**Kick-off: small pneumatic parallel gripper**

We supply components to machine builders. Several of them build small-part assembly cells and want a compact two-jaw gripper that they can bolt to a light robot or a transfer slide. They mount grippers close together, so the jaws must stay inside the width limit at every opening. Plan for 1,200 a year.

**What it must do**
- Move both jaws equally and oppositely, 9 mm of total stroke.
- Grip with at least 25 N per jaw at 0.5 MPa, anywhere in the stroke. Supply may reach 0.7 MPa.
- Handle parts up to 0.2 kg.
- Work from one air line, and let go of the part if the air fails.
- Repeat its closed position within 0.01 mm.
- Withstand 55 N outward on each jaw, at the outer fixing hole for the user's finger.
- Run ten million cycles in clean, dry cells at 5 to 60 °C.

**Size and mass**
- Within 36 mm wide, 27 mm thick and 75 mm long, jaws included.
- No more than 170 g.

**What it must fit**
- Mounting: two M4 threads 26 mm apart in each broad face and in the rear face.
- Rear adapter: 18 mm H9 recess, 2 mm deep, and a 3 mm H7 dowel hole 12 mm across and 7 mm up from the centre. The adapter's spigot is a ring with a 12.5 mm bore.
- Air: M5 thread on a narrow side.
- User's fingers: two M3 threads per jaw, 9 mm apart.
- Sensing: the customers' 4 mm round magnetic switches, fitted without taking the gripper off its mount.

**How we make it**

We are a precision machining shop. There is no budget for moulds or hard press tools, and one fitter builds each gripper at a bench. Selecting and gauging small pieces by hand is acceptable at this volume.

---

**1. What the brief really asks**

Three demands pull against each other: 25 N per jaw, opening without air, and a 36 x 27 mm section. A spring must open the jaws, and the air has to overcome that spring before it grips anything. The 0.01 mm repeatability rules out play in the guide. The 55 N load is about what the jaws themselves produce at 0.7 MPa.

For a 0.2 kg part, two jaws at 25 N with friction of 0.15 hold 2 x 25 x 0.15 = 7.5 N against 2 N of weight.

**2. One cylinder along the gripper**

Two opposed cylinders lying across the gripper would drive the jaws directly. They need two sets of piston, seals and spring, and still a linkage to make the jaws move equally. One cylinder behind the jaws needs one set, and its linkage does both jobs. The body becomes 32 x 35 x 24 mm, and the jaws bring the length to 66 mm.

**3. Bore, rod and spring**

- Bore 16 and rod 8 leave 151 mm² on the rod side, so 0.5 MPa pulls with 75 N.
- The spring gives 14 N open and 21 N closed, which leaves 54 N.
- A 12 mm bore, even with a 6 mm rod, gives only 85 x 0.5 = 42 N, or 21 N after the spring.

Air on the rod side gives up the rod's 50 mm² of area. In return the spring sits in a vented rear chamber, whose cover needs no seal. The seals drag an estimated 3 N when vented and 9 N after a dwell, so the spring should still open the jaws.

**4. Levers turn the pull into grip**

A wedge is simpler. For 5.5 mm of piston travel and 4.5 mm of jaw travel its face stands at 39°. With friction of 0.15 and 50 N left near closing, after 4 N of seal drag, each jaw gets 25 x cot(39° + 8.5°) = 23 N. That misses the target.

Two bell cranks on 3 mm pins lose less. Their forks take a drive pin through the rod's tongue, and their round tips sit in notches in the jaws. Each jaw gets 1.11 times its half of the piston force at mid-stroke and 1.38 times at the ends. At mid-stroke the spring pushes about 4 N less, which makes up for the seal drag, so that is 54 / 2 x 1.11 = 30 N before lever friction, and an estimated 26 N after it at the worst gap.

One lever lies above the tongue and one below, each 0.15 mm from it, so they also limit how far the rod can turn. At 0.7 MPa the pin loads each fork with about 49 N, which gives about 110 MPa at the root of one fork prong. Hardened 42CrMo4 is chosen for wear at the eye, fork and tip.

**5. A guide without play**

Plain slides need running clearance. With 0.02 mm over a 27.4 mm slide, a tip 24 mm from the track moves 0.02 x 24 / 27.4 = 0.018 mm. So the jaws run on crossed rollers, 2 mm in diameter, in ground 90° tracks.

The two slides lap one above the other between two rails. Each is 27.4 mm long although the gripper is only 32 mm wide, and neither leaves that width. Six rollers run between each slide and its rail. Eight more lie between the slides, in two tracks 5 mm apart, so the slides cannot rock on one another. Because the slides move oppositely, these eight only spin in place.

The rollers cannot hold a jaw along its travel, so the lever tip, 29 mm behind the 55 N load, takes that force, and the guide is left with 1.6 N m. Taken by the outer track alone, over the 18.6 mm between its roller groups, that is 86 N across the track, or about 120 N on one inclined roller.

**6. Preload that survives warmth**

Each track is 0.002 mm narrower than its rollers. Through three layers at 45° this adds up to about 0.008 mm of squeeze, an estimated 250 N.

If only the aluminium body held the rails apart, their screws 17.5 mm apart would spread by 17.5 x 12e-6 x 40 = 0.008 mm more than steel from 20 to 60 °C, and the preload would be gone. A steel spacer and an M3 tie screw therefore clamp the rails in line with the tracks. Spacers are ground in 0.002 mm steps, and the fitter picks the one that suits the gauged stack. The spacer passes through slots in the slides, so it also keeps the jaws in and the cages from creeping.

**7. Stops, sensing and air**

A urethane ring cushions the opening stop. At full closing the brass magnet holder meets the cover, metal on metal. Normally a part stops the jaws first.

A ring magnet on the piston works the switches through the aluminium body. Two grooves, 4.2 mm wide with a round floor, run 30 mm from the rear face along the underside. They are open over their full width: a 4 mm round switch does not pass a 3 mm mouth, and a rear mount would shut it out. It goes in from below, or from the rear when the mount covers the underside.

Without lips, something else has to hold the switch. An M3 set screw in each narrow side, which no mount covers, clamps it across its groove. Pressed with 50 N, it is held by 2 x 50 x 0.15 = 15 N of friction. The supply port and an M5 vent lie on one narrow side. The vent stays open.

**8. Making**

- **Body:** 6061-T6, milled from extruded bar and anodised. Bore, rod guide and cover seat are finished in one holding, after the ports are drilled, so they share an axis and the bore has no burrs.
- **Rails and jaws:** 16MnCr5, milled, cased where the rollers run, then ground. The grooves have a relief for the wheel.
- **Levers:** milled from bar with their hubs, hardened, then ground in eye and fork and on the tip.
- **Rod, piston, magnet holder, cover, spacer:** turned. The rod is also milled to a tongue.
- **Cages:** laser-cut from 0.2 mm stainless strip, which needs no press tool.
- **Damper and spring:** the ring is cut on a steel-rule die; the spring is coiled from 0.8 mm music wire.
- **Bought:** rollers, pins, dowels, seals, magnet, snap ring, screws and sealing compound.

**9. Assembly and service**

1. Fit the rod seal from the rear, then the rod with its drive pin from the front.
2. Hook each lever on the drive pin, swing it into its nest and drop in its pivot pin. Two truss screws overlap the pins and keep them in. Turn a switch screw into each narrow side, its tip clear of the groove.
3. From the rear, fit the bolt seal, piston, magnet, holder and bolt, then spring, cover and snap ring.
4. Build the guide on the lower rail: spacer, cages, rollers, jaws, upper rail, tie screw.
5. With the jaws open, push the guide onto its two dowels and the lever tips. Fit four M3 screws, test, and seal the screw heads.

For service the guide comes off as one closed unit, once the sealing compound is picked out. The pivot pins are pushed out from below.

**10. Check against the brief**

| Target | Verdict |
|---|---|
| 9 mm stroke | Met as drawn: 4.5 mm driven per jaw, after linkage play. Nothing is left for tolerances of damper and closing stop, which must be worked out |
| 25 N per jaw at 0.5 MPa | To be tested: estimated 26 N at the worst gap, a thin margin that rests on lever friction |
| 0.2 kg part | Met at 25 N per jaw: 7.5 N of hold against 2 N, if the part is lifted at no more than 27 m/s². The customers must be asked for their acceleration |
| One air line, opens without air | To be tested: at least 14 N of spring against an estimated 9 N of seal drag after a dwell |
| 0.01 mm repeatability | To be tested: the guide has no play, and air takes up the levers' 0.02 mm fits in one direction |
| 55 N on each jaw | Strength met: 12 MPa in the finger, about 110 MPa in the lever's fork, where either steel bears 500 MPa; with preload about 2,200 MPa under a roller, against 4,000 MPa. Track wear to be tested |
| Ten million cycles | To be tested, after the spring is reworked: its wire swings between about 680 and 1,020 MPa of shear, which leaves no fatigue margin. Thicker wire, and the room for it, must be worked out. The bare closing stop needs the test too |
| 5 to 60 °C | To be tested: the steel tie removes the main cause of lost preload |
| 36 x 27 x 75 mm | Met: 32 x 24 x 66 mm, jaws in any position |
| 170 g | Met: about 145 g |
| Mounting, air and finger interfaces | Met: M4 pairs 26 mm apart in three faces; 18 mm recess, 2 mm deep, with a 12 mm boss inside the 12.5 mm spigot bore; 3 mm dowel hole at 12 and 7 mm; M5 port; M3 threads 9 mm apart |
| Switches fitted on the mount | Not shown between close neighbours: a 4 mm round one goes into the 4.2 mm groove from below or from the rear, but is clamped from the side. Whether the magnet trips the customers' switches is to be tested |

Weak spots accepted: the guide has no wiper, so it suits only clean cells. Closing without a part ends on an uncushioned stop. Every guide needs gauging and a matched spacer. Also open, besides the points in the table: the switch screws need room for a 1.5 mm hex key beside the gripper, and grippers are mounted close together. The customers must tell us the gap, or the clamp must change.

design.py (build123d, millimetres) builds the pieces and their assembly, and ends with product, the parts list, where each made piece names the folder of its shop programs. Its other words: bodies: what moves as one, the first standing still; joins: how the copies of a body hold; joints: a tree, each at 0 in the pose drawn; flexible: thin and springy; stops: copies that meet at the end of a range; loops: pins that close a linkage; couples: gears, screws, belts and cables; springs: their two ends; order: each copy with the way it comes from, and how far; show: about six seconds of the product at work; along: threaded on before the wire is fixed; in_place: wound, tied or threaded where it sits; yearly: how many are made in a year; spec: the ratings, loads, sizes and flows of such a product; drives: what moves each axis; tools: tool points with their payload.

FILE: design.py
"""Crossed-roller parallel gripper: bore 16, stroke 9, closed by air and opened by a spring.

Body, rails and jaws have their origin where the bore's axis meets the body's front face:
x is the jaw travel, y runs back along the bore, z goes through the thickness.
"""

import math

from build123d import *


# Threads: ISO metric coarse
M3, M4, M5 = 3, 4, 5
PITCH = {M3: 0.5, M4: 0.7, M5: 0.8}
TAP_DRILL = {M3: 2.5, M4: 3.3, M5: 4.2}
RUN_OUT = 3  # pitches of drilled hole under a thread
DRILL_POINT = 140
MOUTH = 0.15  # chamfer on the mouths of holes
LEAD_IN = 0.3

# Body
WIDTH, LENGTH, THICKNESS = 32, 35, 24
BODY_EDGE = 0.4
MOUNT_X, MOUNT_Y = 13, 13
MOUNT_THREAD = 8  # M4 from both broad faces, and at the same pitch in the rear face
KEEPER_X, KEEPER_Y = 6, 2.5  # the truss screws, which seat in the body and keep the pivot pins in
KEEPER_RECESS_D, RECESS_DEPTH, RECESS_EDGE = 10, 2.5, 0.25
PIVOT_X, PIVOT_Y, PIVOT_MOUTH_D, PIVOT_MOUTH_DEPTH = 7, 7.3, 4, 4.5
PIVOT_D, PIVOT_LENGTH, PIVOT_HOLE_DEPTH = 3, 16, 19.2  # the pins slip in from above and are pushed out from below
REAM_STOCK, REAM_RUN_OUT = 0.2, 0.6  # the drilled hole under a reamed one; its step stops the pin
POCKET_LENGTH, POCKET_WIDTH, POCKET_R = 29, 9, 2.1  # room for levers and jaw lugs
NEST_PLAY, NEST_RELIEF = 0.2, 3  # a floor and a rib stop each lever's hub in line with its pin
SWING_LENGTH, SWING_DEPTH = 13, 12.7  # room for the forks when closed
# Open grooves in the underside for 4 mm round switches, which go in from below or from the rear
GROOVE_D, GROOVE_LENGTH, GROOVE_X, GROOVE_Z = 4.2, 30, 8, -9.7
GROOVE_END_R = 2  # left by the ball-nosed cutter
SWITCH_SCREW, SWITCH_SCREW_Y, SWITCH_SCREW_SUNK = 5, 26, 0.5  # M3 from each narrow side; drawn clear of the groove
LOCATING_D, LOCATING_DEPTH = 18, 2  # H9, behind the snap ring; the adapter's spigot is a ring round the cover's boss
CLOCKING_D, CLOCKING_DEPTH, CLOCKING_X, CLOCKING_Z = 3, 3, -12, 7  # H7, for the adapter's dowel

# Cylinder
BORE, ROD_D, PISTON_STROKE = 16, 8, 5.5
BORE_FLOOR_Y = 17.5
ENTRY_D, ENTRY_Y, ENTRY_ANGLE = 17, 29.4, 20  # the piston seal passes the vent untouched, then a cone closes its lip
SEAL_SECTION, SEAL_LENGTH, SEAL_GROOVE = 1.5, 2.2, 2.5  # pneumatic lip seals on rod and piston
SEAL_HEEL, HEEL_PLAY, LIP_T = 1, 0.15, 0.35  # only the thin lips touch
ROD_SEAL_Y = 14.2  # its heel
PORT_Y, VENT_Y, PORT_Z = 18.4, 30.3, 5.5  # staggered in the right side
PORT_THREAD, PORT_DEPTH, ORIFICE_D = 4.5, 6, 1.5  # M5 x 0.8 ports for gasket fittings
DAMPER_D, DAMPER_BORE, DAMPER_T = 13, 9.4, 1  # snug on the piston's hub
PISTON_D, PISTON_LENGTH, PISTON_WEB = 15.9, 4.3, 1
PISTON_HUB_D, PISTON_HUB = 9.6, 0.7
ROD_SOCKET, BOLT_HOLE_D = 0.8, 3.2  # the rod's end sits in the piston's hub
BOLT_SEAL_CORD, GLAND_D, GLAND_DEPTH = 1, 5.4, 0.8  # O-ring 3 x 1 round the bolt, between rod and piston
MAGNET_D, MAGNET_BORE, MAGNET_T, MAGNET_PLAY = 15, 11.5, 1.5, 0.1
HOLDER_HUB_D, HOLDER_WALL = 11.35, 0.8
SPRING_D, SPRING_WIRE, SPRING_COILS, SPRING_FREE, SPRING_SEAT_D = 9.4, 0.8, 5.5, 25.3, 9.75  # closed ends; 14 N open, 21 N closed
COVER_D = 17.95  # it closes the vented spring chamber, and needs no seal
COVER_BOSS_D, COVER_BOSS, COVER_FLOOR, COVER_EDGE = 12, 2.7, 0.8, 0.15  # the boss houses the spring and ends under the rear face
COVER_PLAY = 0.15  # to the seat's floor; the spring holds the cover against the snap ring
RING_D, RING_BORE, RING_T, RING_GROOVE = 19, 14.6, 1, 1.1  # groove to DIN 472 for an 18 bore
RING_GAP, RING_EYE_D, RING_EYE_ANGLE = 4.5, 1.3, 25

BORE_END_Y = ENTRY_Y - (ENTRY_D - BORE) / 2 / math.tan(math.radians(ENTRY_ANGLE))
ROD_SEAL_ROOT, PISTON_SEAL_ROOT = ROD_D + 2 * SEAL_SECTION, BORE - 2 * SEAL_SECTION
PISTON_Y = BORE_FLOOR_Y + DAMPER_T
PISTON_LAND = (PISTON_LENGTH - SEAL_GROOVE) / 2
HOLDER_Y = PISTON_Y + PISTON_WEB
HOLDER_LENGTH = PISTON_LENGTH - PISTON_WEB + MAGNET_T + MAGNET_PLAY + HOLDER_WALL
RING_Y = LENGTH - LOCATING_DEPTH - RING_T
COVER_Y = HOLDER_Y + HOLDER_LENGTH + PISTON_STROKE
COVER_RIM = RING_Y - COVER_Y
COVER_LENGTH = COVER_RIM + COVER_BOSS
SEAT_Y = COVER_Y - COVER_PLAY
SPRING_Y = HOLDER_Y + HOLDER_WALL
SPRING_FITTED = COVER_Y + COVER_LENGTH - COVER_FLOOR - SPRING_Y

# Rod and levers: the piston travels 1.2 times as far as a jaw
JAW_STROKE = 4.6  # 4.5 and the play of the linkage
RUNNING_PLAY, LEVER_PLAY = 0.03, 0.02  # in reamed holes; in the lever's ground eye, fork and tip
DRIVE_PIN_D, DRIVE_PIN_LENGTH, PIN_PRESS = 3, 8, 0.02
TONGUE_T, TONGUE_NOSE, TONGUE_LENGTH = 2.5, 3, 6.5
ROD_THREAD, PISTON_BOLT = 5.5, 6
LEVER_T, LEVER_KNEE_D, LEVER_TIP_D, LEVER_NECK = 2.5, 5.5, 4, 2.6
LEVER_HUB_D, LEVER_BOSS, END_PLAY = 5.4, 0.5, 0.1  # the hub spans the pocket
FORK_LENGTH, FORK_HEAD_D, FORK_ROOT, LEVER_FILLET = 8.3, 5.5, 6.7, 1.1

SWING = math.degrees(math.atan2(PISTON_STROKE / 2, PIVOT_X))
TIP_ARM = JAW_STROKE / 2 / math.sin(math.radians(SWING))
FORK_WIDTH = DRIVE_PIN_D + LEVER_PLAY
HUB_LENGTH = POCKET_WIDTH - 2 * END_PLAY
LEVER_Z = HUB_LENGTH / 2 - LEVER_BOSS - LEVER_T / 2
HUB_ENDS = (LEVER_Z - HUB_LENGTH / 2, LEVER_Z + HUB_LENGTH / 2)
NEST_X, NEST_Y = (pivot + LEVER_HUB_D / 2 + NEST_PLAY for pivot in (PIVOT_X, PIVOT_Y))
POCKET_STEPS = ((POCKET_LENGTH, PIVOT_Y), (2 * NEST_X, NEST_Y), (SWING_LENGTH, SWING_DEPTH))
DRIVE_PIN_Y = PIVOT_Y - PISTON_STROKE / 2
ROD_Y = DRIVE_PIN_Y - TONGUE_NOSE
ROD_LENGTH = PISTON_Y - PISTON_HUB + ROD_SOCKET - ROD_Y
TIP_X, TIP_Y = PIVOT_X + JAW_STROKE / 2, PIVOT_Y - TIP_ARM * math.cos(math.radians(SWING))

# Rails
RAIL_LENGTH, RAIL_T, RAIL_EDGE, FRONT_EDGE = 13.5, 6.5, 0.5, 0.2
RAIL_SCREW_X, RAIL_BORE_D = 12.75, 5.7
RAIL_BORE_DEPTH, RAIL_HOLE_D, RAIL_SCREW, RAIL_THREAD = 4.5, 3.3, 16, 8
DOWEL_X, DOWEL_D, DOWEL_LENGTH, DOWEL_HOLE_DEPTH = 5, 2, 8, 4.2  # in the lower rail, the datum
FILL_T = 0.8  # sealing compound over the rail screws
TIE_RECESS_D = 7.5
SCALLOP_DEPTH = 2.8  # clear of the truss heads
ROOT_R = 0.5  # at the floors and steps of hardened pieces
RAIL_Z = (THICKNESS - RAIL_T) / 2

# The tie screw, in line with the tracks, clamps both rails on a steel spacer and makes the guide one unit.
# Spacers are ground in steps of 0.002; each guide gets the one that, clamped, is 0.008 shorter than its gauged stack.
SPACER_D, SPACER_SEAT_D, SPACER_SEAT = 4.9, 5, 1.5
SLIDE_SLOT_LENGTH, SLIDE_SLOT_WIDTH = 10, 6  # round the spacer, which keeps the jaws in the guide
SPACER_LENGTH = THICKNESS - 2 * (RAIL_T - SPACER_SEAT)

# Roller tracks: one between each rail and its slide, and two between the slides, so that these can't rock on one another
TRACK_Y = -7
MIDDLE_OFFSET = 2.5  # of each middle track from the outer ones
TRACK_GAP, ROLLER_D, ROLLER_LENGTH, ROLLER_PITCH = 0.4, 2, 1.8, 2.7
RELIEF_WIDTH, RELIEF_DEPTH = 0.5, 1.2  # run-out for the grinding wheel
ROW, ROW_X = 3, 6.6  # rollers in each half of an outer track, and where the first one lies
MIDDLE_ROW, MIDDLE_ROW_X = 2, 7.8  # the same for a middle track
CAGE_LENGTH, CAGE_WIDTH, CAGE_T, CAGE_R, CAGE_BORE = 28, 7.5, 0.2, 1, 5.1
CENTRE_CAGE_LENGTH, WINDOW_LENGTH, WINDOW_WIDTH = 25, 2.2, 3
PRELOAD = 0.002  # by which a track is narrower than its rollers: about 250 N across the guide
MIDDLE_YS = (TRACK_Y - MIDDLE_OFFSET, TRACK_Y + MIDDLE_OFFSET)
OUTER_XS = sorted(way * (ROW_X + k * ROLLER_PITCH) for k in range(ROW) for way in (-1, 1))
MIDDLE_XS = sorted(way * (MIDDLE_ROW_X + k * ROLLER_PITCH) for k in range(MIDDLE_ROW) for way in (-1, 1))
TRACK_SIDE = ROLLER_D - PRELOAD
VEE_DEPTH = TRACK_SIDE / math.sqrt(2) - TRACK_GAP / 2

# Jaws: their slides lap one another and fill the room between the rails
FINGER_T, FINGER_WIDTH, FINGER_TIP_Y, FINGER_EDGE, JAW_FILLET = 7, 8, -31, 0.4, 1.1
FINGER_HOLE_YS = (-18.5, -27.5)  # M3, for the user's fingers
FOOT_X, FOOT_Y = 4.9, -15
SLIDE_FRONT_Y = -13
LUG_WIDTH, LUG_Y, NOTCH_Y, NOTCH_R = 7.6, 2.3, -1.6, 1.6  # the fork that takes the lever's tip
SLIDE_T = (THICKNESS - 2 * RAIL_T - 3 * TRACK_GAP) / 2
SLIDE_END_X = JAW_STROKE - WIDTH / 2
INNER_Z, OUTER_Z = -TRACK_GAP / 2, -TRACK_GAP / 2 - SLIDE_T
SLIDE_Z = (SLIDE_T + TRACK_GAP) / 2
TRACK_Z = SLIDE_T + TRACK_GAP
FINGER_X = WIDTH / 2 - FINGER_T
LUG_XS = (TIP_X - LUG_WIDTH / 2, TIP_X + LUG_WIDTH / 2)
JAW_TRACKS = [(TRACK_Y, OUTER_Z, 1), *[(y, INNER_Z, -1) for y in MIDDLE_YS]]

# Screws
HEAD_EDGE = 0.2
TRUSS_TURNS, PAN_TURN = (18, 8), -20
CAP_HEAD_D, CAP_HEAD_H, CAP_SOCKET, CAP_SOCKET_DEPTH = 5.5, 3, 2.5, 1.6  # ISO 4762 M3
SET_SOCKET, SET_SOCKET_DEPTH = 1.5, 2  # ISO 4026 M3
TRUSS = dict(thread=M4, length=5, head_d=9.4, head_h=2.5, rim=0.3, cross=4.5)  # JIS B 1111
PAN = dict(thread=M3, length=20, head_d=5.5, head_h=2, rim=0.9, cross=3.2)  # JIS B 1111

# Materials
ALUMINIUM, BRASS = "aluminium 6061-T6", "brass C360"
CASE_STEEL, LEVER_STEEL, SPACER_STEEL = "case-hardening steel 16MnCr5", "alloy steel 42CrMo4", "steel C45"
STAINLESS, CAGE_STRIP = "stainless steel 303", "stainless spring steel 301"

ON_BASE = (Align.CENTER, Align.CENTER, Align.MIN)
UNDER_TOP = (Align.CENTER, Align.CENTER, Align.MAX)


def pair(x, y):
    return [(-x, y), (x, y)]


def facing_rear(y):
    return Plane(origin=(0, y, 0), x_dir=(1, 0, 0), z_dir=(0, 1, 0))


def between(x0, y0, x1, y1):
    """The corners of a rectangle."""
    return [(x0, y0), (x1, y0), (x1, y1), (x0, y1)]


def revolved(*profile):
    """A solid about z from (diameter, z) corners."""
    with BuildPart() as solid:
        with BuildSketch(Plane.XZ):
            with BuildLine():
                Polyline([(d / 2, z) for d, z in profile], close=True)
            make_face()
        revolve(axis=Axis.Z)
    return solid.part


def stepped_hole(*steps, mouth=MOUTH, pointed=True):
    """The room of a hole that goes down from z = 0 in (diameter, depth) steps."""
    first, last = steps[0], steps[-1]
    profile, top = [(0, 0)] + [(first[0] + 2 * mouth, 0)] * bool(mouth), mouth
    for d, depth in steps:
        profile += [(d, -top), (d, -depth)]
        top = depth
    point = last[0] / 2 / math.tan(math.radians(DRILL_POINT / 2)) if pointed else 0
    return revolved(*profile, (0, -top - point))


def tapped_hole(thread, depth):
    return stepped_hole((thread, depth), (TAP_DRILL[thread], depth + RUN_OUT * PITCH[thread]))


def rounded_recess(d, depth):
    """The room for a screw head in a rail."""
    with BuildPart() as recess:
        Cylinder(d / 2, depth, align=UNDER_TOP)
        fillet(recess.edges().sort_by(Axis.Z)[0], ROOT_R)
    return recess.part


def vee_groove(y, face_z, way):
    """The room of a 90 degree roller track in a face at face_z, sunk along way (1 up, -1 down)."""
    with BuildPart() as groove:
        with BuildSketch(Plane(origin=(0, y, face_z), x_dir=(0, way, 0), z_dir=(1, 0, 0))):
            Polygon((-VEE_DEPTH, 0), (VEE_DEPTH, 0), (0, VEE_DEPTH), align=None)
            Rectangle(RELIEF_WIDTH, RELIEF_DEPTH, align=(Align.CENTER, Align.MIN))
            Rectangle(2 * VEE_DEPTH, RELIEF_DEPTH, align=(Align.CENTER, Align.MIN), mode=Mode.INTERSECT)
        extrude(amount=WIDTH / 2, both=True)
    return groove.part


def switch_groove():
    """The room of a switch groove: down from z = 0 at the rear face, its round floor about z and its mouth toward y."""
    with BuildPart() as groove:
        with BuildSketch(Plane.XY), Locations((0, GROOVE_D)):
            SlotCenterToCenter(2 * GROOVE_D, GROOVE_D, rotation=90)
        extrude(amount=-GROOVE_LENGTH)
        fillet(groove.faces().sort_by(Axis.Z)[0].edges(), GROOVE_END_R)
    return groove.part


def cylinder_room():
    """Rod guide, rod seal groove, bore with its entry, cover seat and snap ring groove, about z."""
    seal_from, seal_to = ROD_SEAL_Y, ROD_SEAL_Y + SEAL_GROOVE
    ring_from, ring_to = RING_Y + RING_T - RING_GROOVE, RING_Y + RING_T
    return revolved(
        (0, SWING_DEPTH), (ROD_D + 2 * LEAD_IN, SWING_DEPTH), (ROD_D, SWING_DEPTH + LEAD_IN),
        (ROD_D, seal_from), (ROD_SEAL_ROOT, seal_from), (ROD_SEAL_ROOT, seal_to), (ROD_D, seal_to),
        (ROD_D, BORE_FLOOR_Y - LEAD_IN), (ROD_D + 2 * LEAD_IN, BORE_FLOOR_Y), (BORE, BORE_FLOOR_Y),
        (BORE, BORE_END_Y), (ENTRY_D, ENTRY_Y), (ENTRY_D, SEAT_Y), (LOCATING_D, SEAT_Y),
        (LOCATING_D, ring_from), (RING_D, ring_from), (RING_D, ring_to), (LOCATING_D, ring_to),
        (LOCATING_D, LENGTH - LEAD_IN), (LOCATING_D + 2 * LEAD_IN, LENGTH), (0, LENGTH))


def make_body():
    top, bottom = Plane.XY.offset(THICKNESS / 2), Plane.XY.rotated((0, 180, 0)).offset(THICKNESS / 2)
    rear, right = facing_rear(LENGTH), Plane.YZ.offset(WIDTH / 2)
    with BuildPart() as body:
        with BuildSketch(facing_rear(0)) as section:
            Rectangle(WIDTH, THICKNESS)
            chamfer(section.vertices(), BODY_EDGE)
        extrude(amount=LENGTH)
        chamfer(body.faces().filter_by(Axis.Y).edges(), BODY_EDGE)

        # Lever pocket; reliefs in the corners of its second step leave a rib for each hub
        for length, depth in POCKET_STEPS:
            with BuildSketch(facing_rear(0)):
                RectangleRounded(length, POCKET_WIDTH, POCKET_R)
            extrude(amount=depth, mode=Mode.SUBTRACT)
        chamfer(body.faces().sort_by(Axis.Y)[0].inner_wires()[0].edges(), LEAD_IN)
        with BuildSketch(facing_rear(PIVOT_Y)), GridLocations(0, POCKET_WIDTH - NEST_RELIEF, 1, 2):
            SlotCenterToCenter(2 * NEST_X, NEST_RELIEF)
        extrude(amount=NEST_Y - PIVOT_Y, mode=Mode.SUBTRACT)

        # Cylinder, with its supply port and the spring chamber's vent
        with Locations(facing_rear(0)):
            add(cylinder_room(), mode=Mode.SUBTRACT)
        with Locations(right), Locations((PORT_Y, -PORT_Z), (VENT_Y, PORT_Z)):
            add(stepped_hole((M5, PORT_THREAD), (TAP_DRILL[M5], PORT_DEPTH)), mode=Mode.SUBTRACT)
            Cylinder(ORIFICE_D / 2, (WIDTH - ROD_D) / 2, align=UNDER_TOP, mode=Mode.SUBTRACT)

        # Pivot holes, and the recessed screws that overlap them
        with Locations(top), Locations(pair(KEEPER_X, KEEPER_Y)):
            add(stepped_hole((KEEPER_RECESS_D, RECESS_DEPTH), (M4, THICKNESS / 2), mouth=RECESS_EDGE), mode=Mode.SUBTRACT)
        with Locations(top), Locations(pair(PIVOT_X, PIVOT_Y)):
            add(stepped_hole((PIVOT_MOUTH_D, PIVOT_MOUTH_DEPTH)), mode=Mode.SUBTRACT)
            add(stepped_hole((PIVOT_D + RUNNING_PLAY, PIVOT_HOLE_DEPTH), (PIVOT_D - REAM_STOCK, THICKNESS)), mode=Mode.SUBTRACT)

        # Mounting holes
        with Locations(top, bottom), Locations(pair(MOUNT_X, MOUNT_Y)):
            add(stepped_hole((M4, MOUNT_THREAD), (TAP_DRILL[M4], THICKNESS / 2), pointed=False), mode=Mode.SUBTRACT)
        with Locations(rear), Locations(pair(MOUNT_X, 0)):
            add(tapped_hole(M4, MOUNT_THREAD), mode=Mode.SUBTRACT)
        with Locations(rear), Locations((CLOCKING_X, -CLOCKING_Z)):
            add(stepped_hole((CLOCKING_D, CLOCKING_DEPTH), (CLOCKING_D - REAM_STOCK, CLOCKING_DEPTH + REAM_RUN_OUT), mouth=LEAD_IN), mode=Mode.SUBTRACT)

        # Rail screws and dowels
        with Locations(Plane.XZ), GridLocations(2 * RAIL_SCREW_X, 2 * RAIL_Z, 2, 2):
            add(tapped_hole(M3, RAIL_THREAD), mode=Mode.SUBTRACT)
        with Locations(Plane.XZ), Locations(pair(DOWEL_X, -RAIL_Z)):
            add(stepped_hole((DOWEL_D, DOWEL_HOLE_DEPTH), mouth=LEAD_IN), mode=Mode.SUBTRACT)

        # Switch grooves, each with a threaded hole for its screw
        groove = switch_groove()
        with Locations(rear), Locations(pair(GROOVE_X, -GROOVE_Z)):
            add(groove, mode=Mode.SUBTRACT)
        with Locations([Plane(origin=(way * WIDTH / 2, SWITCH_SCREW_Y, GROOVE_Z), z_dir=(way, 0, 0)) for way in (-1, 1)]):
            add(stepped_hole((M3, WIDTH / 2 - GROOVE_X), pointed=False), mode=Mode.SUBTRACT)
    return body.part


def rail_blank():
    """What both rails share, lying as the upper one."""
    with BuildPart() as rail:
        with BuildSketch(Plane.XY.offset(THICKNESS / 2)) as plan:
            Rectangle(WIDTH, RAIL_LENGTH, align=(Align.CENTER, Align.MAX))
            chamfer(plan.vertices().group_by(Axis.Y)[-1], RAIL_EDGE)
        extrude(amount=-RAIL_T)
        chamfer(rail.edges().group_by(Axis.Y)[0].sort_by(Axis.Z)[-1], FRONT_EDGE)
        with BuildSketch(Plane.XZ) as front:
            with Locations((0, RAIL_Z)):
                Rectangle(WIDTH, RAIL_T)
            chamfer(front.vertices(), RAIL_EDGE)
        extrude(amount=RAIL_LENGTH, mode=Mode.INTERSECT)
        add(vee_groove(TRACK_Y, THICKNESS / 2 - RAIL_T, 1), mode=Mode.SUBTRACT)
        with Locations(Plane.XZ.offset(RAIL_LENGTH)), Locations(pair(RAIL_SCREW_X, RAIL_Z)):
            CounterBoreHole(RAIL_HOLE_D / 2, RAIL_BORE_D / 2, RAIL_BORE_DEPTH)
        with Locations(Plane(origin=(0, TRACK_Y, THICKNESS / 2 - RAIL_T), z_dir=(0, 0, -1))):
            add(stepped_hole((SPACER_SEAT_D, SPACER_SEAT), mouth=LEAD_IN, pointed=False), mode=Mode.SUBTRACT)
    return rail.part


def make_upper_rail():
    with BuildPart() as rail:
        add(rail_blank())
        with Locations((0, TRACK_Y, THICKNESS / 2)):
            add(rounded_recess(TIE_RECESS_D, RECESS_DEPTH), mode=Mode.SUBTRACT)
            add(stepped_hole((TIE_RECESS_D, ROOT_R), (RAIL_HOLE_D, RAIL_T)), mode=Mode.SUBTRACT)
        with Locations((0, 0, THICKNESS / 2)), Locations(pair(KEEPER_X, KEEPER_Y)):
            add(rounded_recess(KEEPER_RECESS_D, SCALLOP_DEPTH), mode=Mode.SUBTRACT)
    return rail.part


def make_lower_rail():
    with BuildPart() as rail:
        add(rail_blank())
        with Locations((0, TRACK_Y, THICKNESS / 2)):
            add(stepped_hole((M3, RAIL_T)), mode=Mode.SUBTRACT)
        with Locations(facing_rear(0)), Locations(pair(DOWEL_X, -RAIL_Z)):
            add(stepped_hole((DOWEL_D, DOWEL_HOLE_DEPTH), mouth=LEAD_IN), mode=Mode.SUBTRACT)
    return rail.part


def make_rail_spacer():
    with BuildPart() as spacer:
        Cylinder(SPACER_D / 2, SPACER_LENGTH, align=ON_BASE)
        chamfer(spacer.edges().filter_by(GeomType.CIRCLE), MOUTH)
        Hole(BOLT_HOLE_D / 2)
    return spacer.part


def finger_plan():
    """The L of finger and foot."""
    outer, back = WIDTH / 2, SLIDE_FRONT_Y
    with BuildSketch() as plan:
        Polygon((outer, back), (FOOT_X, back), (FOOT_X, FOOT_Y), (FINGER_X, FOOT_Y),
                (FINGER_X, FINGER_TIP_Y), (outer, FINGER_TIP_Y), align=None)
        chamfer(plan.vertices().group_by(Axis.Y)[0], FINGER_EDGE)
        fillet(plan.vertices().sort_by_distance((FINGER_X, FOOT_Y, 0))[0], JAW_FILLET)
    return plan.sketch


def slide_plan():
    """The slide with its lug at the back and the root of the foot in front."""
    with BuildSketch() as plan:
        Polygon(between(SLIDE_END_X, SLIDE_FRONT_Y, WIDTH / 2, -TRACK_GAP), align=None)
        Polygon(between(LUG_XS[0], -TRACK_GAP, LUG_XS[1], LUG_Y), align=None)
        Polygon(between(FOOT_X, FOOT_Y + FINGER_EDGE, WIDTH / 2, SLIDE_FRONT_Y), align=None)
        corners = [(FOOT_X, SLIDE_FRONT_Y, 0), *[(x, -TRACK_GAP, 0) for x in LUG_XS]]
        fillet([plan.vertices().sort_by_distance(corner)[0] for corner in corners], JAW_FILLET)
    return plan.sketch


def make_jaw():
    """The right jaw, open. The left one is the same piece, half a turn about the bore."""
    inner_face = Plane.XY.offset(INNER_Z)
    with BuildPart() as jaw:
        # Finger and slide
        extrude(finger_plan(), amount=FINGER_WIDTH / 2, both=True)
        rims = jaw.faces().filter_by(Axis.Z).edges()
        chamfer(rims.filter_by(lambda e: e.center().Y < FOOT_Y + FINGER_EDGE), FINGER_EDGE)
        with BuildSketch(inner_face):
            add(slide_plan())
        extrude(amount=-SLIDE_T)

        # Steps down to the foot and the lug, and behind the finger, where the other slide passes
        with BuildSketch(Plane.YZ) as steps:
            Polygon(between(FINGER_TIP_Y, -THICKNESS / 2, SLIDE_FRONT_Y, -FINGER_WIDTH / 2), align=None)
            Polygon(between(-TRACK_GAP, -THICKNESS / 2, 2 * LUG_Y, -FINGER_WIDTH / 2), align=None)
            Polygon(between(SLIDE_FRONT_Y - TRACK_GAP, INNER_Z, 0, THICKNESS / 2), align=None)
            fillet(steps.vertices(), ROOT_R)
        extrude(amount=WIDTH, both=True, mode=Mode.SUBTRACT)
        chamfer(jaw.faces().sort_by(Axis.Z)[0].edges().sort_by(Axis.Y)[0], FRONT_EDGE)

        # Notch for the lever
        with BuildSketch(inner_face):
            with Locations((TIP_X, LUG_Y)):
                RectangleRounded(LEVER_TIP_D, 2 * (LUG_Y - NOTCH_Y), NOTCH_R)
        extrude(amount=-SLIDE_T, mode=Mode.SUBTRACT)
        chamfer(jaw.edges().filter_by(Axis.Z).group_by(Axis.Y)[-1].sort_by(Axis.X)[1:3], LEAD_IN)

        # Two tracks toward the other slide, one toward the rail, and the slot for the rail spacer
        for track in JAW_TRACKS:
            add(vee_groove(*track), mode=Mode.SUBTRACT)
        with BuildSketch(inner_face), Locations((JAW_STROKE / 2, TRACK_Y)):
            SlotOverall(SLIDE_SLOT_LENGTH, SLIDE_SLOT_WIDTH)
        extrude(amount=-SLIDE_T, mode=Mode.SUBTRACT)

        # Finger holes, chamfered from both sides
        for x, way in ((WIDTH / 2, 1), (FINGER_X, -1)):
            with Locations([Plane(origin=(x, y, 0), z_dir=(way, 0, 0)) for y in FINGER_HOLE_YS]):
                add(stepped_hole((M3, FINGER_T / 2), mouth=LEAD_IN, pointed=False), mode=Mode.SUBTRACT)
    return jaw.part


def lever_plan(stock=0):
    """The bell crank at mid-stroke about its pivot: fork toward -x, round tip toward -y. stock lies on the tip and in the fork."""
    with BuildSketch() as plan:
        with Locations((-FORK_ROOT, 0)):
            Circle(FORK_HEAD_D / 2)
        Rectangle(2 * FORK_LENGTH, 2 * FORK_HEAD_D, mode=Mode.INTERSECT)
        Circle(LEVER_KNEE_D / 2)
        Rectangle(FORK_ROOT, LEVER_NECK, align=(Align.MAX, Align.CENTER))
        Rectangle(LEVER_NECK, TIP_ARM, align=(Align.CENTER, Align.MAX))
        with Locations((0, -TIP_ARM)):
            Circle((LEVER_TIP_D - LEVER_PLAY) / 2 + stock)
        fillet([v for v in plan.vertices() if any(math.isclose(abs(side), LEVER_NECK / 2, abs_tol=1e-4) for side in (v.X, v.Y))], LEVER_FILLET)
        with Locations((-FORK_LENGTH, 0)):
            SlotCenterToCenter(2 * (FORK_LENGTH - FORK_ROOT), FORK_WIDTH - 2 * stock, mode=Mode.SUBTRACT)
        chamfer(plan.vertices().sort_by_distance((-FORK_LENGTH, 0, 0))[:2], LEAD_IN + stock)
    return plan.sketch


def make_lever():
    """The arms lie about z = 0, near one end of the hub."""
    eye, (low, high) = PIVOT_D + LEVER_PLAY, HUB_ENDS  # the eye is ground to run on a bought pin
    with BuildPart() as lever:
        with BuildSketch(Plane.XY.offset(low)):
            add(lever_plan())
        extrude(amount=HUB_LENGTH)
        with BuildSketch(Plane.XZ) as steps:
            Polygon(between(LEVER_HUB_D / 2, LEVER_T / 2, 2 * FORK_LENGTH, HUB_LENGTH), align=None)
            fillet(steps.vertices(), ROOT_R)
            Polygon(between(LEVER_HUB_D / 2, low, 2 * FORK_LENGTH, -LEVER_T / 2), align=None)
        revolve(axis=Axis.Z, mode=Mode.SUBTRACT)
        add(revolved((0, low), (eye + 2 * LEAD_IN, low), (eye, low + LEAD_IN), (eye, high - LEAD_IN), (eye + 2 * LEAD_IN, high), (0, high)),
            mode=Mode.SUBTRACT)
    return lever.part


def make_rod():
    """Along z from the tongue's nose."""
    with BuildPart() as rod:
        Cylinder((ROD_D - RUNNING_PLAY) / 2, ROD_LENGTH, align=ON_BASE)
        chamfer(rod.edges().filter_by(GeomType.CIRCLE), LEAD_IN)
        with Locations((0, 0, ROD_LENGTH)):
            Hole(GLAND_D / 2, GLAND_DEPTH)
            add(tapped_hole(M3, ROD_THREAD), mode=Mode.SUBTRACT)
        with GridLocations(0, ROD_D + TONGUE_T, 1, 2):
            Box(ROD_D, ROD_D, TONGUE_LENGTH, align=ON_BASE, mode=Mode.SUBTRACT)
        with Locations(Plane.XZ), Locations((0, TONGUE_NOSE)):
            Hole((DRIVE_PIN_D - PIN_PRESS) / 2)
    return rod.part


def ring(outer, bore, length):
    with BuildPart() as tube:
        Cylinder(outer / 2, length, align=ON_BASE)
        Hole(bore / 2)
    return tube.part


def make_piston():
    with BuildPart() as piston:
        Cylinder(PISTON_D / 2, PISTON_LENGTH, align=ON_BASE)
        chamfer(piston.edges().filter_by(GeomType.CIRCLE), LEAD_IN)
        Cylinder(PISTON_HUB_D / 2, PISTON_HUB, align=UNDER_TOP)
        chamfer(piston.edges().sort_by(Axis.Z)[0], MOUTH)
        with Locations((0, 0, PISTON_LAND)):
            add(ring(BORE, PISTON_SEAL_ROOT, SEAL_GROOVE), mode=Mode.SUBTRACT)
        with Locations((0, 0, PISTON_LENGTH)):
            add(stepped_hole((MAGNET_BORE, PISTON_LENGTH - PISTON_WEB), (BOLT_HOLE_D, PISTON_LENGTH), mouth=LEAD_IN), mode=Mode.SUBTRACT)
        with Locations(Plane.YX.offset(PISTON_HUB)):
            add(stepped_hole((ROD_D, ROD_SOCKET), pointed=False), mode=Mode.SUBTRACT)
    return piston.part


def make_magnet_holder():
    """A flanged cup, bolted down on the piston: it seats the spring, and shuts the magnet in without pressing it."""
    with BuildPart() as holder:
        Cylinder(HOLDER_HUB_D / 2, HOLDER_LENGTH, align=ON_BASE)
        chamfer(holder.edges().sort_by(Axis.Z)[0], LEAD_IN)
        with Locations((0, 0, HOLDER_LENGTH)):
            Cylinder(MAGNET_D / 2, HOLDER_WALL, align=UNDER_TOP)
            add(stepped_hole((SPRING_SEAT_D, HOLDER_LENGTH - HOLDER_WALL), (BOLT_HOLE_D, HOLDER_LENGTH), mouth=LEAD_IN), mode=Mode.SUBTRACT)
    return holder.part


def make_cover():
    """From its inner face at z = 0 down to the boss that holds the spring's seat."""
    with BuildPart() as cover:
        Cylinder(COVER_D / 2, COVER_RIM, align=UNDER_TOP)
        chamfer(cover.edges().sort_by(Axis.Z)[-1], COVER_EDGE)
        Cylinder(COVER_BOSS_D / 2, COVER_LENGTH, align=UNDER_TOP)
        chamfer(cover.edges().sort_by(Axis.Z)[0], LEAD_IN)
        add(stepped_hole((SPRING_SEAT_D, COVER_LENGTH - COVER_FLOOR), mouth=LEAD_IN, pointed=False), mode=Mode.SUBTRACT)
    return cover.part


def make_cage():
    """It spaces the rollers between a slide and its rail; its slot rides on the rail spacer, which stops it creeping."""
    with BuildPart() as cage:
        with BuildSketch():
            RectangleRounded(CAGE_LENGTH, CAGE_WIDTH, CAGE_R)
            SlotCenterToCenter(JAW_STROKE / 2, CAGE_BORE, mode=Mode.SUBTRACT)
            with Locations([(x, 0) for x in OUTER_XS]):
                Rectangle(WINDOW_LENGTH, WINDOW_WIDTH, mode=Mode.SUBTRACT)
        extrude(amount=CAGE_T / 2, both=True)
    return cage.part


def make_centre_cage():
    with BuildPart() as cage:
        with BuildSketch():
            RectangleRounded(CENTRE_CAGE_LENGTH, 2 * (TRACK_Y - SLIDE_FRONT_Y), CAGE_R)
            Circle(CAGE_BORE / 2, mode=Mode.SUBTRACT)
            with Locations([(x, y - TRACK_Y) for x in MIDDLE_XS for y in MIDDLE_YS]):
                Rectangle(WINDOW_LENGTH, WINDOW_WIDTH, mode=Mode.SUBTRACT)
        extrude(amount=CAGE_T / 2, both=True)
    return cage.part


def make_damper():
    return ring(DAMPER_D, DAMPER_BORE, DAMPER_T)


def make_magnet():
    return ring(MAGNET_D, MAGNET_BORE, MAGNET_T)


def make_spring():
    return ring(SPRING_D, SPRING_D - 2 * SPRING_WIRE, SPRING_FITTED)


def make_sealing_fill():
    with BuildPart() as fill:
        Cylinder(RAIL_BORE_D / 2, FILL_T, align=ON_BASE)
    return fill.part


def make_o_ring(bore, cord):
    with BuildPart() as o_ring:
        Torus((bore + cord) / 2, cord / 2)
    return o_ring.part


def make_lip_seal(inner_d, outer_d):
    """A Y section with its heel on z = 0."""
    # Each lip is moulded 0.2 further out, and is drawn bent in, as it sits in its gland
    lip = [(HEEL_PLAY, 0), (HEEL_PLAY, SEAL_HEEL), (0, SEAL_LENGTH - LIP_T), (0, SEAL_LENGTH - LIP_T / 3),
           (LIP_T, SEAL_LENGTH), (HEEL_PLAY + LIP_T, SEAL_HEEL)]
    return revolved(*[(inner_d + 2 * across, z) for across, z in lip], *[(outer_d - 2 * across, z) for across, z in reversed(lip)])


def make_snap_ring():
    with BuildPart() as snap_ring:
        with BuildSketch():
            Circle(RING_D / 2)
            Circle(RING_BORE / 2, mode=Mode.SUBTRACT)
            Rectangle(RING_D, RING_GAP, align=(Align.MIN, Align.CENTER), mode=Mode.SUBTRACT)
            with PolarLocations((RING_D + RING_BORE) / 4, 2, -RING_EYE_ANGLE, 2 * RING_EYE_ANGLE, endpoint=True):
                Circle(RING_EYE_D / 2, mode=Mode.SUBTRACT)
        extrude(amount=RING_T)
    return snap_ring.part


def make_pin(d, length):
    with BuildPart() as pin:
        Cylinder(d / 2, length, align=ON_BASE)
        chamfer(pin.edges().filter_by(GeomType.CIRCLE), d / 10)
    return pin.part


def make_spring_pin(d, length):
    """ISO 8752, as it sits closed in its hole."""
    with BuildPart() as pin:
        add(make_pin(d, length))
        Hole(0.3 * d)
    return pin.part


def make_roller():
    with BuildPart() as roller:
        Cylinder(ROLLER_D / 2, ROLLER_LENGTH)
    return roller.part


def shank(thread, length):
    with BuildPart() as stud:
        Cylinder(thread / 2, length, align=UNDER_TOP)
        chamfer(stud.edges().sort_by(Axis.Z)[0], 0.7 * PITCH[thread])
    return stud.part


def make_cap_screw(length):
    with BuildPart() as screw:
        Cylinder(CAP_HEAD_D / 2, CAP_HEAD_H, align=ON_BASE)
        chamfer(screw.edges().sort_by(Axis.Z)[-1], HEAD_EDGE)
        with BuildSketch(Plane.XY.offset(CAP_HEAD_H)):
            RegularPolygon(CAP_SOCKET / 2, 6, major_radius=False)
        extrude(amount=-CAP_SOCKET_DEPTH, mode=Mode.SUBTRACT)
        add(shank(M3, length))
    return screw.part


def make_set_screw(length):
    """It has no head: its socket opens at z = 0."""
    with BuildPart() as screw:
        add(shank(M3, length))
        with BuildSketch(Plane.XY):
            RegularPolygon(SET_SOCKET / 2, 6, major_radius=False)
        extrude(amount=-SET_SOCKET_DEPTH, mode=Mode.SUBTRACT)
    return screw.part


def make_cross_screw(thread, length, head_d, head_h, rim, cross):
    """A domed head with a type H cross recess."""
    crown = head_h - rim
    with BuildPart() as recess:
        with BuildSketch():
            with PolarLocations(0, 4):
                Polygon((0, -cross / 6), (cross / 2, -cross / 14), (cross / 2, cross / 14), (0, cross / 6), align=None)
            RegularPolygon(cross / 3, 4)
        extrude(amount=head_h)
        with Locations((0, 0, head_h)):
            Cone(cross / 6, 0.55 * cross, cross / 2, align=UNDER_TOP, mode=Mode.INTERSECT)
    with BuildPart() as screw:
        with BuildSketch(Plane.XZ):
            with BuildLine():
                Polyline((0, head_h), (0, 0), (head_d / 2 - HEAD_EDGE, 0), (head_d / 2, HEAD_EDGE), (head_d / 2, rim))
                RadiusArc((0, head_h), (head_d / 2, rim), (head_d**2 / 4 + crown**2) / (2 * crown))
            make_face()
        revolve(axis=Axis.Z)
        add(shank(thread, length))
        add(recess.part, mode=Mode.SUBTRACT)
    return screw.part


# Places: the gripper lies on a broad face; its left half is the right one, half a turn about the bore
AXIS_Z = THICKNESS / 2
CENTRE = Location((0, 0, AXIS_Z))
FLIPPED = Location((0, 0, AXIS_Z), (0, 180, 0))
SIDES = (CENTRE, FLIPPED)
RAIL_SCREWS = pair(RAIL_SCREW_X, AXIS_Z - RAIL_Z) + pair(RAIL_SCREW_X, AXIS_Z + RAIL_Z)
CAGES = [side * Location((JAW_STROKE / 4, TRACK_Y, -TRACK_Z)) for side in SIDES]
CENTRE_CAGE = CENTRE * Location((0, TRACK_Y, 0))


def on_bore(y, way=1):
    """A round piece on the bore's axis, its z toward the rear (1) or the front (-1)."""
    return Location((0, y, AXIS_Z), (-90 * way, 0, 0))


def crossed(row, xs, lean=45):
    """Each roller lies square to its neighbour."""
    return [row * Location((x, 0, 0), (lean * (-1) ** k, 0, 0)) for k, x in enumerate(xs)]

LOWER_ROW, UPPER_ROW = (crossed(track, OUTER_XS) for track in CAGES)
MIDDLE_ROWS = [place for y, lean in zip(MIDDLE_YS, (45, -45)) for place in crossed(CENTRE * Location((0, y, 0)), MIDDLE_XS, lean)]

if __name__ == "__main__":
    jaw, lever, roller, cage = make_jaw(), make_lever(), make_roller(), make_cage()
    pivot_pin, dowel, fill = make_pin(PIVOT_D, PIVOT_LENGTH), make_spring_pin(DOWEL_D, DOWEL_LENGTH), make_sealing_fill()
    truss_screw, rail_screw, switch_screw = make_cross_screw(**TRUSS), make_cap_screw(RAIL_SCREW), make_set_screw(SWITCH_SCREW)
    seat_z = THICKNESS / 2 - RECESS_DEPTH
    assembly = Compound(children=[
        CENTRE * make_body(),  # Body-1
        CENTRE * make_upper_rail(),  # Upper rail-1
        FLIPPED * make_lower_rail(),  # Lower rail-1
        *[side * jaw for side in SIDES],  # Jaw
        *[track * cage for track in CAGES],  # Cage
        CENTRE_CAGE * make_centre_cage(),  # Centre cage-1
        *[place * roller for place in LOWER_ROW + UPPER_ROW + MIDDLE_ROWS],  # Roller
        CENTRE * Location((0, TRACK_Y, -SPACER_LENGTH / 2)) * make_rail_spacer(),  # Rail spacer-1
        CENTRE * Location((0, TRACK_Y, seat_z), (0, 0, PAN_TURN)) * make_cross_screw(**PAN),  # Tie screw-1
        *[Location((x, RAIL_BORE_DEPTH - RAIL_LENGTH, z), (90, 0, 0)) * rail_screw for x, z in RAIL_SCREWS],  # Rail screw
        *[Location((x, RAIL_BORE_DEPTH - RAIL_LENGTH - CAP_HEAD_H, z), (90, 0, 0)) * fill for x, z in RAIL_SCREWS],  # Sealing fill
        *[Location((x, DOWEL_LENGTH / 2, z), (90, 0, 0)) * dowel for x, z in pair(DOWEL_X, AXIS_Z - RAIL_Z)],  # Rail dowel
        *[side * Location((PIVOT_X, PIVOT_Y, -LEVER_Z), (0, 0, SWING)) * lever for side in SIDES],  # Lever
        *[CENTRE * Location((x, y, THICKNESS / 2 - PIVOT_HOLE_DEPTH)) * pivot_pin for x, y in pair(-PIVOT_X, PIVOT_Y)],  # Pivot pin
        *[CENTRE * Location((x, y, seat_z), (0, 0, turn)) * truss_screw for (x, y), turn in zip(pair(KEEPER_X, KEEPER_Y), TRUSS_TURNS)],  # Truss screw
        *[CENTRE * Location((s * (WIDTH / 2 - SWITCH_SCREW_SUNK), SWITCH_SCREW_Y, GROOVE_Z), (0, 90 * s, 0)) * switch_screw for s in (1, -1)],  # Switch screw
        on_bore(ROD_Y) * make_rod(),  # Rod-1
        CENTRE * Location((0, DRIVE_PIN_Y, -DRIVE_PIN_LENGTH / 2)) * make_pin(DRIVE_PIN_D, DRIVE_PIN_LENGTH),  # Drive pin-1
        on_bore(ROD_SEAL_Y) * make_lip_seal(ROD_D - RUNNING_PLAY, ROD_SEAL_ROOT),  # Rod seal-1
        on_bore(BORE_FLOOR_Y) * make_damper(),  # Damper-1
        on_bore(ROD_Y + ROD_LENGTH - GLAND_DEPTH / 2) * make_o_ring(M3, BOLT_SEAL_CORD),  # Bolt seal-1
        on_bore(PISTON_Y) * make_piston(),  # Piston-1
        on_bore(PISTON_Y + PISTON_LAND + SEAL_GROOVE, -1) * make_lip_seal(PISTON_SEAL_ROOT, BORE),  # Piston seal-1
        on_bore(PISTON_Y + PISTON_LENGTH) * make_magnet(),  # Magnet-1
        on_bore(HOLDER_Y) * make_magnet_holder(),  # Magnet holder-1
        on_bore(SPRING_Y) * make_cap_screw(PISTON_BOLT),  # Piston bolt-1
        on_bore(SPRING_Y) * make_spring(),  # Spring-1
        on_bore(COVER_Y, -1) * make_cover(),  # Cover-1
        on_bore(RING_Y) * make_snap_ring(),  # Snap ring-1
    ])


def copies(piece, first, last):
    return [f"{piece}-{n}" for n in range(first, last + 1)]


def put(names, way, travel):
    return {"put": [names] if isinstance(names, str) else names, "from": way, "travel": travel}


def swung_in(lever, side):
    """Its fork is hooked on the drive pin from the front, and it swings about that pin until its hub lies in the nest."""
    lean = math.radians(HOOK_ANGLE - SWING)
    return {**put(lever, [side * math.cos(lean), -math.sin(lean), 0], 20), "turn": {"at": [0, DRIVE_PIN_Y, AXIS_Z], "axis": [0, 0, -side], "angle": HOOK_ANGLE}}


def slide(body, at, axis, travel):
    return {"name": body, "type": "slide", "on": "frame", "moves": body, "at": at, "axis": axis, "range": [0, travel]}


def spinning(rollers, places, carrier):
    """Each roller turns about its own axis in its cage's window."""
    axes = [place.z_axis for place in places]
    return [{"name": name.lower(), "type": "hinge", "on": carrier, "moves": name.lower(), "at": list(axis.position),
             "axis": list(axis.direction if axis.direction.Y < 0 else -axis.direction)} for name, axis in zip(rollers, axes)]


def rolling(follows, drive, ratio, roller, race):
    return {"follows": follows, "drive": drive, "ratio": ratio, "between": [roller, race], "friction": True, "planet": True}


FRONT, REAR, ABOVE = [0, -1, 0], [0, 1, 0], [0, 0, 1]
HANDS = (("right", 1), ("left", -1))
HOOK_ANGLE = 80
FORK_COS, FORK_SIN = math.cos(math.radians(SWING)), math.sin(math.radians(SWING))
ROLLER_TURN = math.degrees(2 / ROLLER_D)  # for each millimetre that it rolls
ROLLERS = copies("Roller", 1, len(LOWER_ROW + UPPER_ROW + MIDDLE_ROWS))
LOWER_ROLLERS, UPPER_ROLLERS, MIDDLE_ROLLERS = ROLLERS[:2 * ROW], ROLLERS[2 * ROW:4 * ROW], ROLLERS[4 * ROW:]

product = {
    "name": "Pneumatic parallel gripper",
    "yearly": 1200,
    "pieces": {
        "Body": {"folder": "body", "material": ALUMINIUM, "finish": "anodised aluminium"},
        "Upper rail": {"folder": "upper_rail", "material": CASE_STEEL, "finish": "blackened steel"},
        "Lower rail": {"folder": "lower_rail", "material": CASE_STEEL, "finish": "blackened steel"},
        "Jaw": {"folder": "jaw", "material": CASE_STEEL, "finish": "blackened steel"},
        "Lever": {"folder": "lever", "material": LEVER_STEEL, "finish": "steel"},
        "Rod": {"folder": "rod", "material": STAINLESS, "finish": "stainless steel"},
        "Piston": {"folder": "piston", "material": ALUMINIUM, "finish": "anodised aluminium"},
        "Magnet holder": {"folder": "magnet_holder", "material": BRASS, "finish": "brass"},
        "Cover": {"folder": "cover", "material": ALUMINIUM, "finish": "anodised aluminium"},
        "Rail spacer": {"folder": "rail_spacer", "material": SPACER_STEEL, "finish": "blackened steel"},
        "Cage": {"folder": "cage", "material": CAGE_STRIP, "finish": "stainless steel"},
        "Centre cage": {"folder": "centre_cage", "material": CAGE_STRIP, "finish": "stainless steel"},
        "Damper": {"folder": "damper", "material": "rubber", "finish": "#7fc8c0 plastic"},  # urethane rubber, 90 Shore A
        "Spring": {"folder": "spring", "material": "spring steel", "finish": "steel"},
        "Roller": {"bought": "cylindrical bearing roller 2 x 1.8, grade G2", "material": "bearing steel 100Cr6", "finish": "steel", "grams": 0.044},
        "Magnet": {"bought": f"neodymium ring magnet {MAGNET_D} x {MAGNET_BORE} x {MAGNET_T}, axial", "finish": "nickel", "grams": 0.8},
        "Rail dowel": {"bought": "spring pin ISO 8752 2 x 8", "material": "spring steel", "finish": "blackened steel", "grams": 0.12},
        "Pivot pin": {"bought": "hardened dowel pin ISO 8734 3 x 16", "material": "bearing steel 100Cr6", "finish": "steel", "grams": 0.9},
        "Drive pin": {"bought": f"hardened dowel pin ISO 8734 {DRIVE_PIN_D} x {DRIVE_PIN_LENGTH}", "material": "bearing steel 100Cr6", "finish": "steel", "grams": 0.44},
        "Rod seal": {"bought": f"pneumatic lip seal, mini Y, {ROD_D} x {ROD_SEAL_ROOT:g} x {SEAL_LENGTH}", "material": "rubber NBR", "finish": "black rubber", "grams": 0.09},
        "Piston seal": {"bought": f"pneumatic lip seal, mini Y, {PISTON_SEAL_ROOT:g} x {BORE} x {SEAL_LENGTH}", "material": "rubber NBR", "finish": "black rubber", "grams": 0.13},
        "Bolt seal": {"bought": f"ORING {M3}x{BOLT_SEAL_CORD}", "material": "rubber NBR"},
        "Snap ring": {"bought": "internal retaining ring JV 18 (circlip with inverted lugs)", "material": "spring steel", "finish": "blackened steel", "grams": 0.8, "flexible": True},
        "Sealing fill": {"bought": "screw sealing compound, poured", "material": "epoxy resin", "finish": "#2a2c1c plastic", "grams": 0.03},  # it also runs into the screw's socket, and is picked out for service
        "Rail screw": {"bought": f"ISO4762 M3x{RAIL_SCREW}"},
        "Piston bolt": {"bought": f"ISO4762 M3x{PISTON_BOLT}"},
        "Tie screw": {"bought": "pan head cross-recess screw JIS B 1111 M3 x 20", "material": "stainless steel 304", "finish": "stainless steel", "grams": 1.2,
                       "threads": [{"male": True, "d": M3, "pitch": PITCH[M3], "from": [0, 0, 0], "to": [0, 0, -PAN["length"]]}]},
        "Truss screw": {"bought": "truss head cross-recess screw JIS B 1111 M4 x 5", "material": "stainless steel 304", "finish": "stainless steel", "grams": 1.2,
                        "threads": [{"male": True, "d": M4, "pitch": PITCH[M4], "from": [0, 0, 0], "to": [0, 0, -TRUSS["length"]]}]},
        "Switch screw": {"bought": f"hexagon socket set screw ISO 4026 M3 x {SWITCH_SCREW}, with nylon patch", "material": "stainless steel 304", "finish": "stainless steel", "grams": 0.2,
                         "threads": [{"male": True, "d": M3, "pitch": PITCH[M3], "from": [0, 0, 0], "to": [0, 0, -SWITCH_SCREW]}]},
    },
    "bodies": {
        "frame": ["Body-1"],
        "piston": ["Rod-1", "Drive pin-1", "Damper-1", "Bolt seal-1", "Piston-1", "Piston seal-1", "Magnet-1", "Magnet holder-1", "Piston bolt-1"],
        "right lever": ["Lever-1"],
        "left lever": ["Lever-2"],
        "right jaw": ["Jaw-1"],
        "left jaw": ["Jaw-2"],
        "right cage": ["Cage-1"],
        "left cage": ["Cage-2"],
        **{name.lower(): [name] for name in ROLLERS},
    },
    # Every screw also has locking compound in its thread, but for the switch screws, which have a nylon patch
    "joins": [
        ["Drive pin-1", "Rod-1", "press"],
        *[[pin, seat, "press"] for pin in copies("Rail dowel", 1, 2) for seat in ("Body-1", "Lower rail-1")],
        *[[plug, "Lower rail-1", "glue"] for plug in copies("Sealing fill", 1, 2)],
        *[[plug, "Upper rail-1", "glue"] for plug in copies("Sealing fill", 3, 4)],
    ],
    "joints": [
        slide("piston", [0, PISTON_Y, AXIS_Z], REAR, PISTON_STROKE),
        *[{"name": f"{hand} lever", "type": "hinge", "on": "frame", "moves": f"{hand} lever",
           "at": [s * PIVOT_X, PIVOT_Y, AXIS_Z - s * LEVER_Z], "axis": [0, 0, -s], "range": [0, 2 * SWING]} for hand, s in HANDS],
        *[slide(f"{hand} jaw", [0, TRACK_Y, AXIS_Z - s * SLIDE_Z], [-s, 0, 0], JAW_STROKE) for hand, s in HANDS],
        *[slide(f"{hand} cage", [0, TRACK_Y, AXIS_Z - s * TRACK_Z], [-s, 0, 0], JAW_STROKE / 2) for hand, s in HANDS],
        # The rollers have no axles: they carry from vee to vee, and the cages only space them
        *spinning(LOWER_ROLLERS, LOWER_ROW, "right cage"),
        *spinning(UPPER_ROLLERS, UPPER_ROW, "left cage"),
        *spinning(MIDDLE_ROLLERS, MIDDLE_ROWS, "frame"),
    ],
    "loops": [
        *[{"between": [f"{hand} lever", "piston"], "type": "slot", "at": [0, DRIVE_PIN_Y, AXIS_Z - s * LEVER_Z],
           "axis": ABOVE, "along": [s * FORK_COS, FORK_SIN, 0]} for hand, s in HANDS],
        *[{"between": [f"{hand} jaw", f"{hand} lever"], "type": "slot", "at": [s * TIP_X, TIP_Y, AXIS_Z - s * LEVER_Z],
           "axis": ABOVE, "along": REAR} for hand, s in HANDS],
    ],
    # The outer cages roll half as far as their jaw; the middle rollers spin in place between the two slides.
    "couples": [
        rolling("right cage", "right jaw", 0.5, LOWER_ROLLERS[0], "Jaw-1"),
        rolling("left cage", "left jaw", 0.5, UPPER_ROLLERS[0], "Jaw-2"),
        *[rolling(name.lower(), "right jaw", ROLLER_TURN / 2, name, "Lower rail-1") for name in LOWER_ROLLERS],
        *[rolling(name.lower(), "left jaw", ROLLER_TURN / 2, name, "Upper rail-1") for name in UPPER_ROLLERS],
        # Each of these turns twice as fast as an outer roller
        *[{"follows": name.lower(), "drive": "right jaw", "between": [name, "Jaw-1"], "friction": True} for name in MIDDLE_ROLLERS],
    ],
    "stops": [
        {"joint": "piston", "at": 0, "between": ["Damper-1", "Body-1"]},
        {"joint": "piston", "at": PISTON_STROKE, "between": ["Magnet holder-1", "Cover-1"]},
    ],
    "springs": [{"copy": "Spring-1", "from": ["piston", [0, SPRING_Y, AXIS_Z]], "to": ["frame", [0, SPRING_Y + SPRING_FITTED, AXIS_Z]]}],
    # Air is the only supply. 151 mm2 on the rod side, less 21 N of spring: 54 N at 0.5 MPa and 84 N at 0.7 MPa.
    # The greased lips drag about 3 N vented (9 N to break out after a dwell) and 4 N under pressure.
    # The levers give 1.11 at mid-stroke and 1.38 at the ends; with friction of 0.15 each jaw grips with 25 N or more at 0.5 MPa.
    "drives": [{"joint": "piston", "by": ["Body-1", "Piston-1"], "rated": 54, "peak": 84, "speed": 150, "brake": False}],
    "tools": [{"on": "Jaw-1", "at": [FINGER_X, FINGER_HOLE_YS[1], AXIS_Z], "payload_kg": 0.2}],
    "order": [
        {"put": ["Body-1"]},
        # Bore, seals, pins and tracks are greased as they go in, with lithium soap grease NLGI 1
        put("Rod seal-1", REAR, 30),
        {"group": "rod", "steps": [{"put": ["Rod-1"]}, put("Drive pin-1", ABOVE, 15)]},
        put("@rod", FRONT, 30),
        swung_in("Lever-1", 1),
        put("Pivot pin-1", ABOVE, 30),
        swung_in("Lever-2", -1),
        put("Pivot pin-2", ABOVE, 30),
        put(copies("Truss screw", 1, 2), ABOVE, 15),  # 1 N m
        put("Switch screw-1", [1, 0, 0], 15),
        put("Switch screw-2", [-1, 0, 0], 15),
        put("Bolt seal-1", REAR, 30),
        {"group": "piston", "steps": [{"put": ["Piston-1"]}, put("Piston seal-1", FRONT, 10), put("Damper-1", FRONT, 10)]},
        put("@piston", REAR, 30),
        {"group": "magnet", "steps": [{"put": ["Magnet holder-1"]}, put("Magnet-1", FRONT, 10)]},
        put("@magnet", REAR, 30),
        put("Piston bolt-1", REAR, 30),  # 0.6 N m; the levers hold the rod's tongue
        put("Spring-1", REAR, 30),
        put("Cover-1", REAR, 20),
        put("Snap ring-1", REAR, 15),
        put(copies("Rail dowel", 1, 2), FRONT, 15),
        # Each cage and slide drops over the rail spacer, and each roller through its window into the greased vee
        {"group": "guide", "steps": [
            {"put": ["Lower rail-1"]},
            put("Rail spacer-1", ABOVE, 10),
            put("Cage-1", ABOVE, 20),
            put(LOWER_ROLLERS, ABOVE, 20),
            put("Jaw-1", ABOVE, 20),
            put("Centre cage-1", ABOVE, 15),
            put(MIDDLE_ROLLERS, ABOVE, 15),
            put("Jaw-2", ABOVE, 15),
            put("Cage-2", ABOVE, 10),
            put(UPPER_ROLLERS, ABOVE, 10),
            put("Upper rail-1", ABOVE, 15),
            put("Tie screw-1", ABOVE, 25)]},  # 0.6 N m: of its 1000 N the rollers take 250 and the spacer the rest
        # With the jaws pushed open, their notches meet the lever tips, which the spring holds open
        put("@guide", FRONT, 20),
        put(copies("Rail screw", 1, 4), FRONT, 40),  # 1.1 N m
        {"put": copies("Sealing fill", 1, 4), "in_place": "poured"},
    ],
    "show": [{"move": {"piston": to}, "seconds": seconds} for seconds in (1.5, 0.75, 0.75) for to in (PISTON_STROKE, 0)],
    "spec": {
        "grams": 145,
        "size": [WIDTH, LENGTH - FINGER_TIP_Y, THICKNESS],
        "mates": [["Body-1", "M5"], ["Body-1", "M4"], ["Jaw-1", "M3"], ["Jaw-2", "M3"]],
        "work": [{"drive": "piston", "by": "fluid", "out": f"{hand} jaw", "travel": JAW_STROKE, "newtons": 25, "rated": 75} for hand, _ in HANDS],
        "loads": [{"in": "Body-1", "bar": 7},
                  *[{"on": f"Jaw-{n}", "newtons": 55, "way": [s, 0, 0], "at": [s * FINGER_X, FINGER_HOLE_YS[1], AXIS_Z]} for n, (_, s) in enumerate(HANDS, 1)]],
        # The air ends in the rod-side chamber and leaves by the port that it came in by; the user's 3/2 valve switches it
        "flows": [{"of": "air", "bar": 7, "in": [WIDTH / 2 - 1, PORT_Y, AXIS_Z - PORT_Z],
                   "out": [(BORE + DAMPER_D) / 4, BORE_FLOOR_Y + DAMPER_T / 2, AXIS_Z], "open": {"piston": PISTON_STROKE}, "bore": 1}],
    },
}
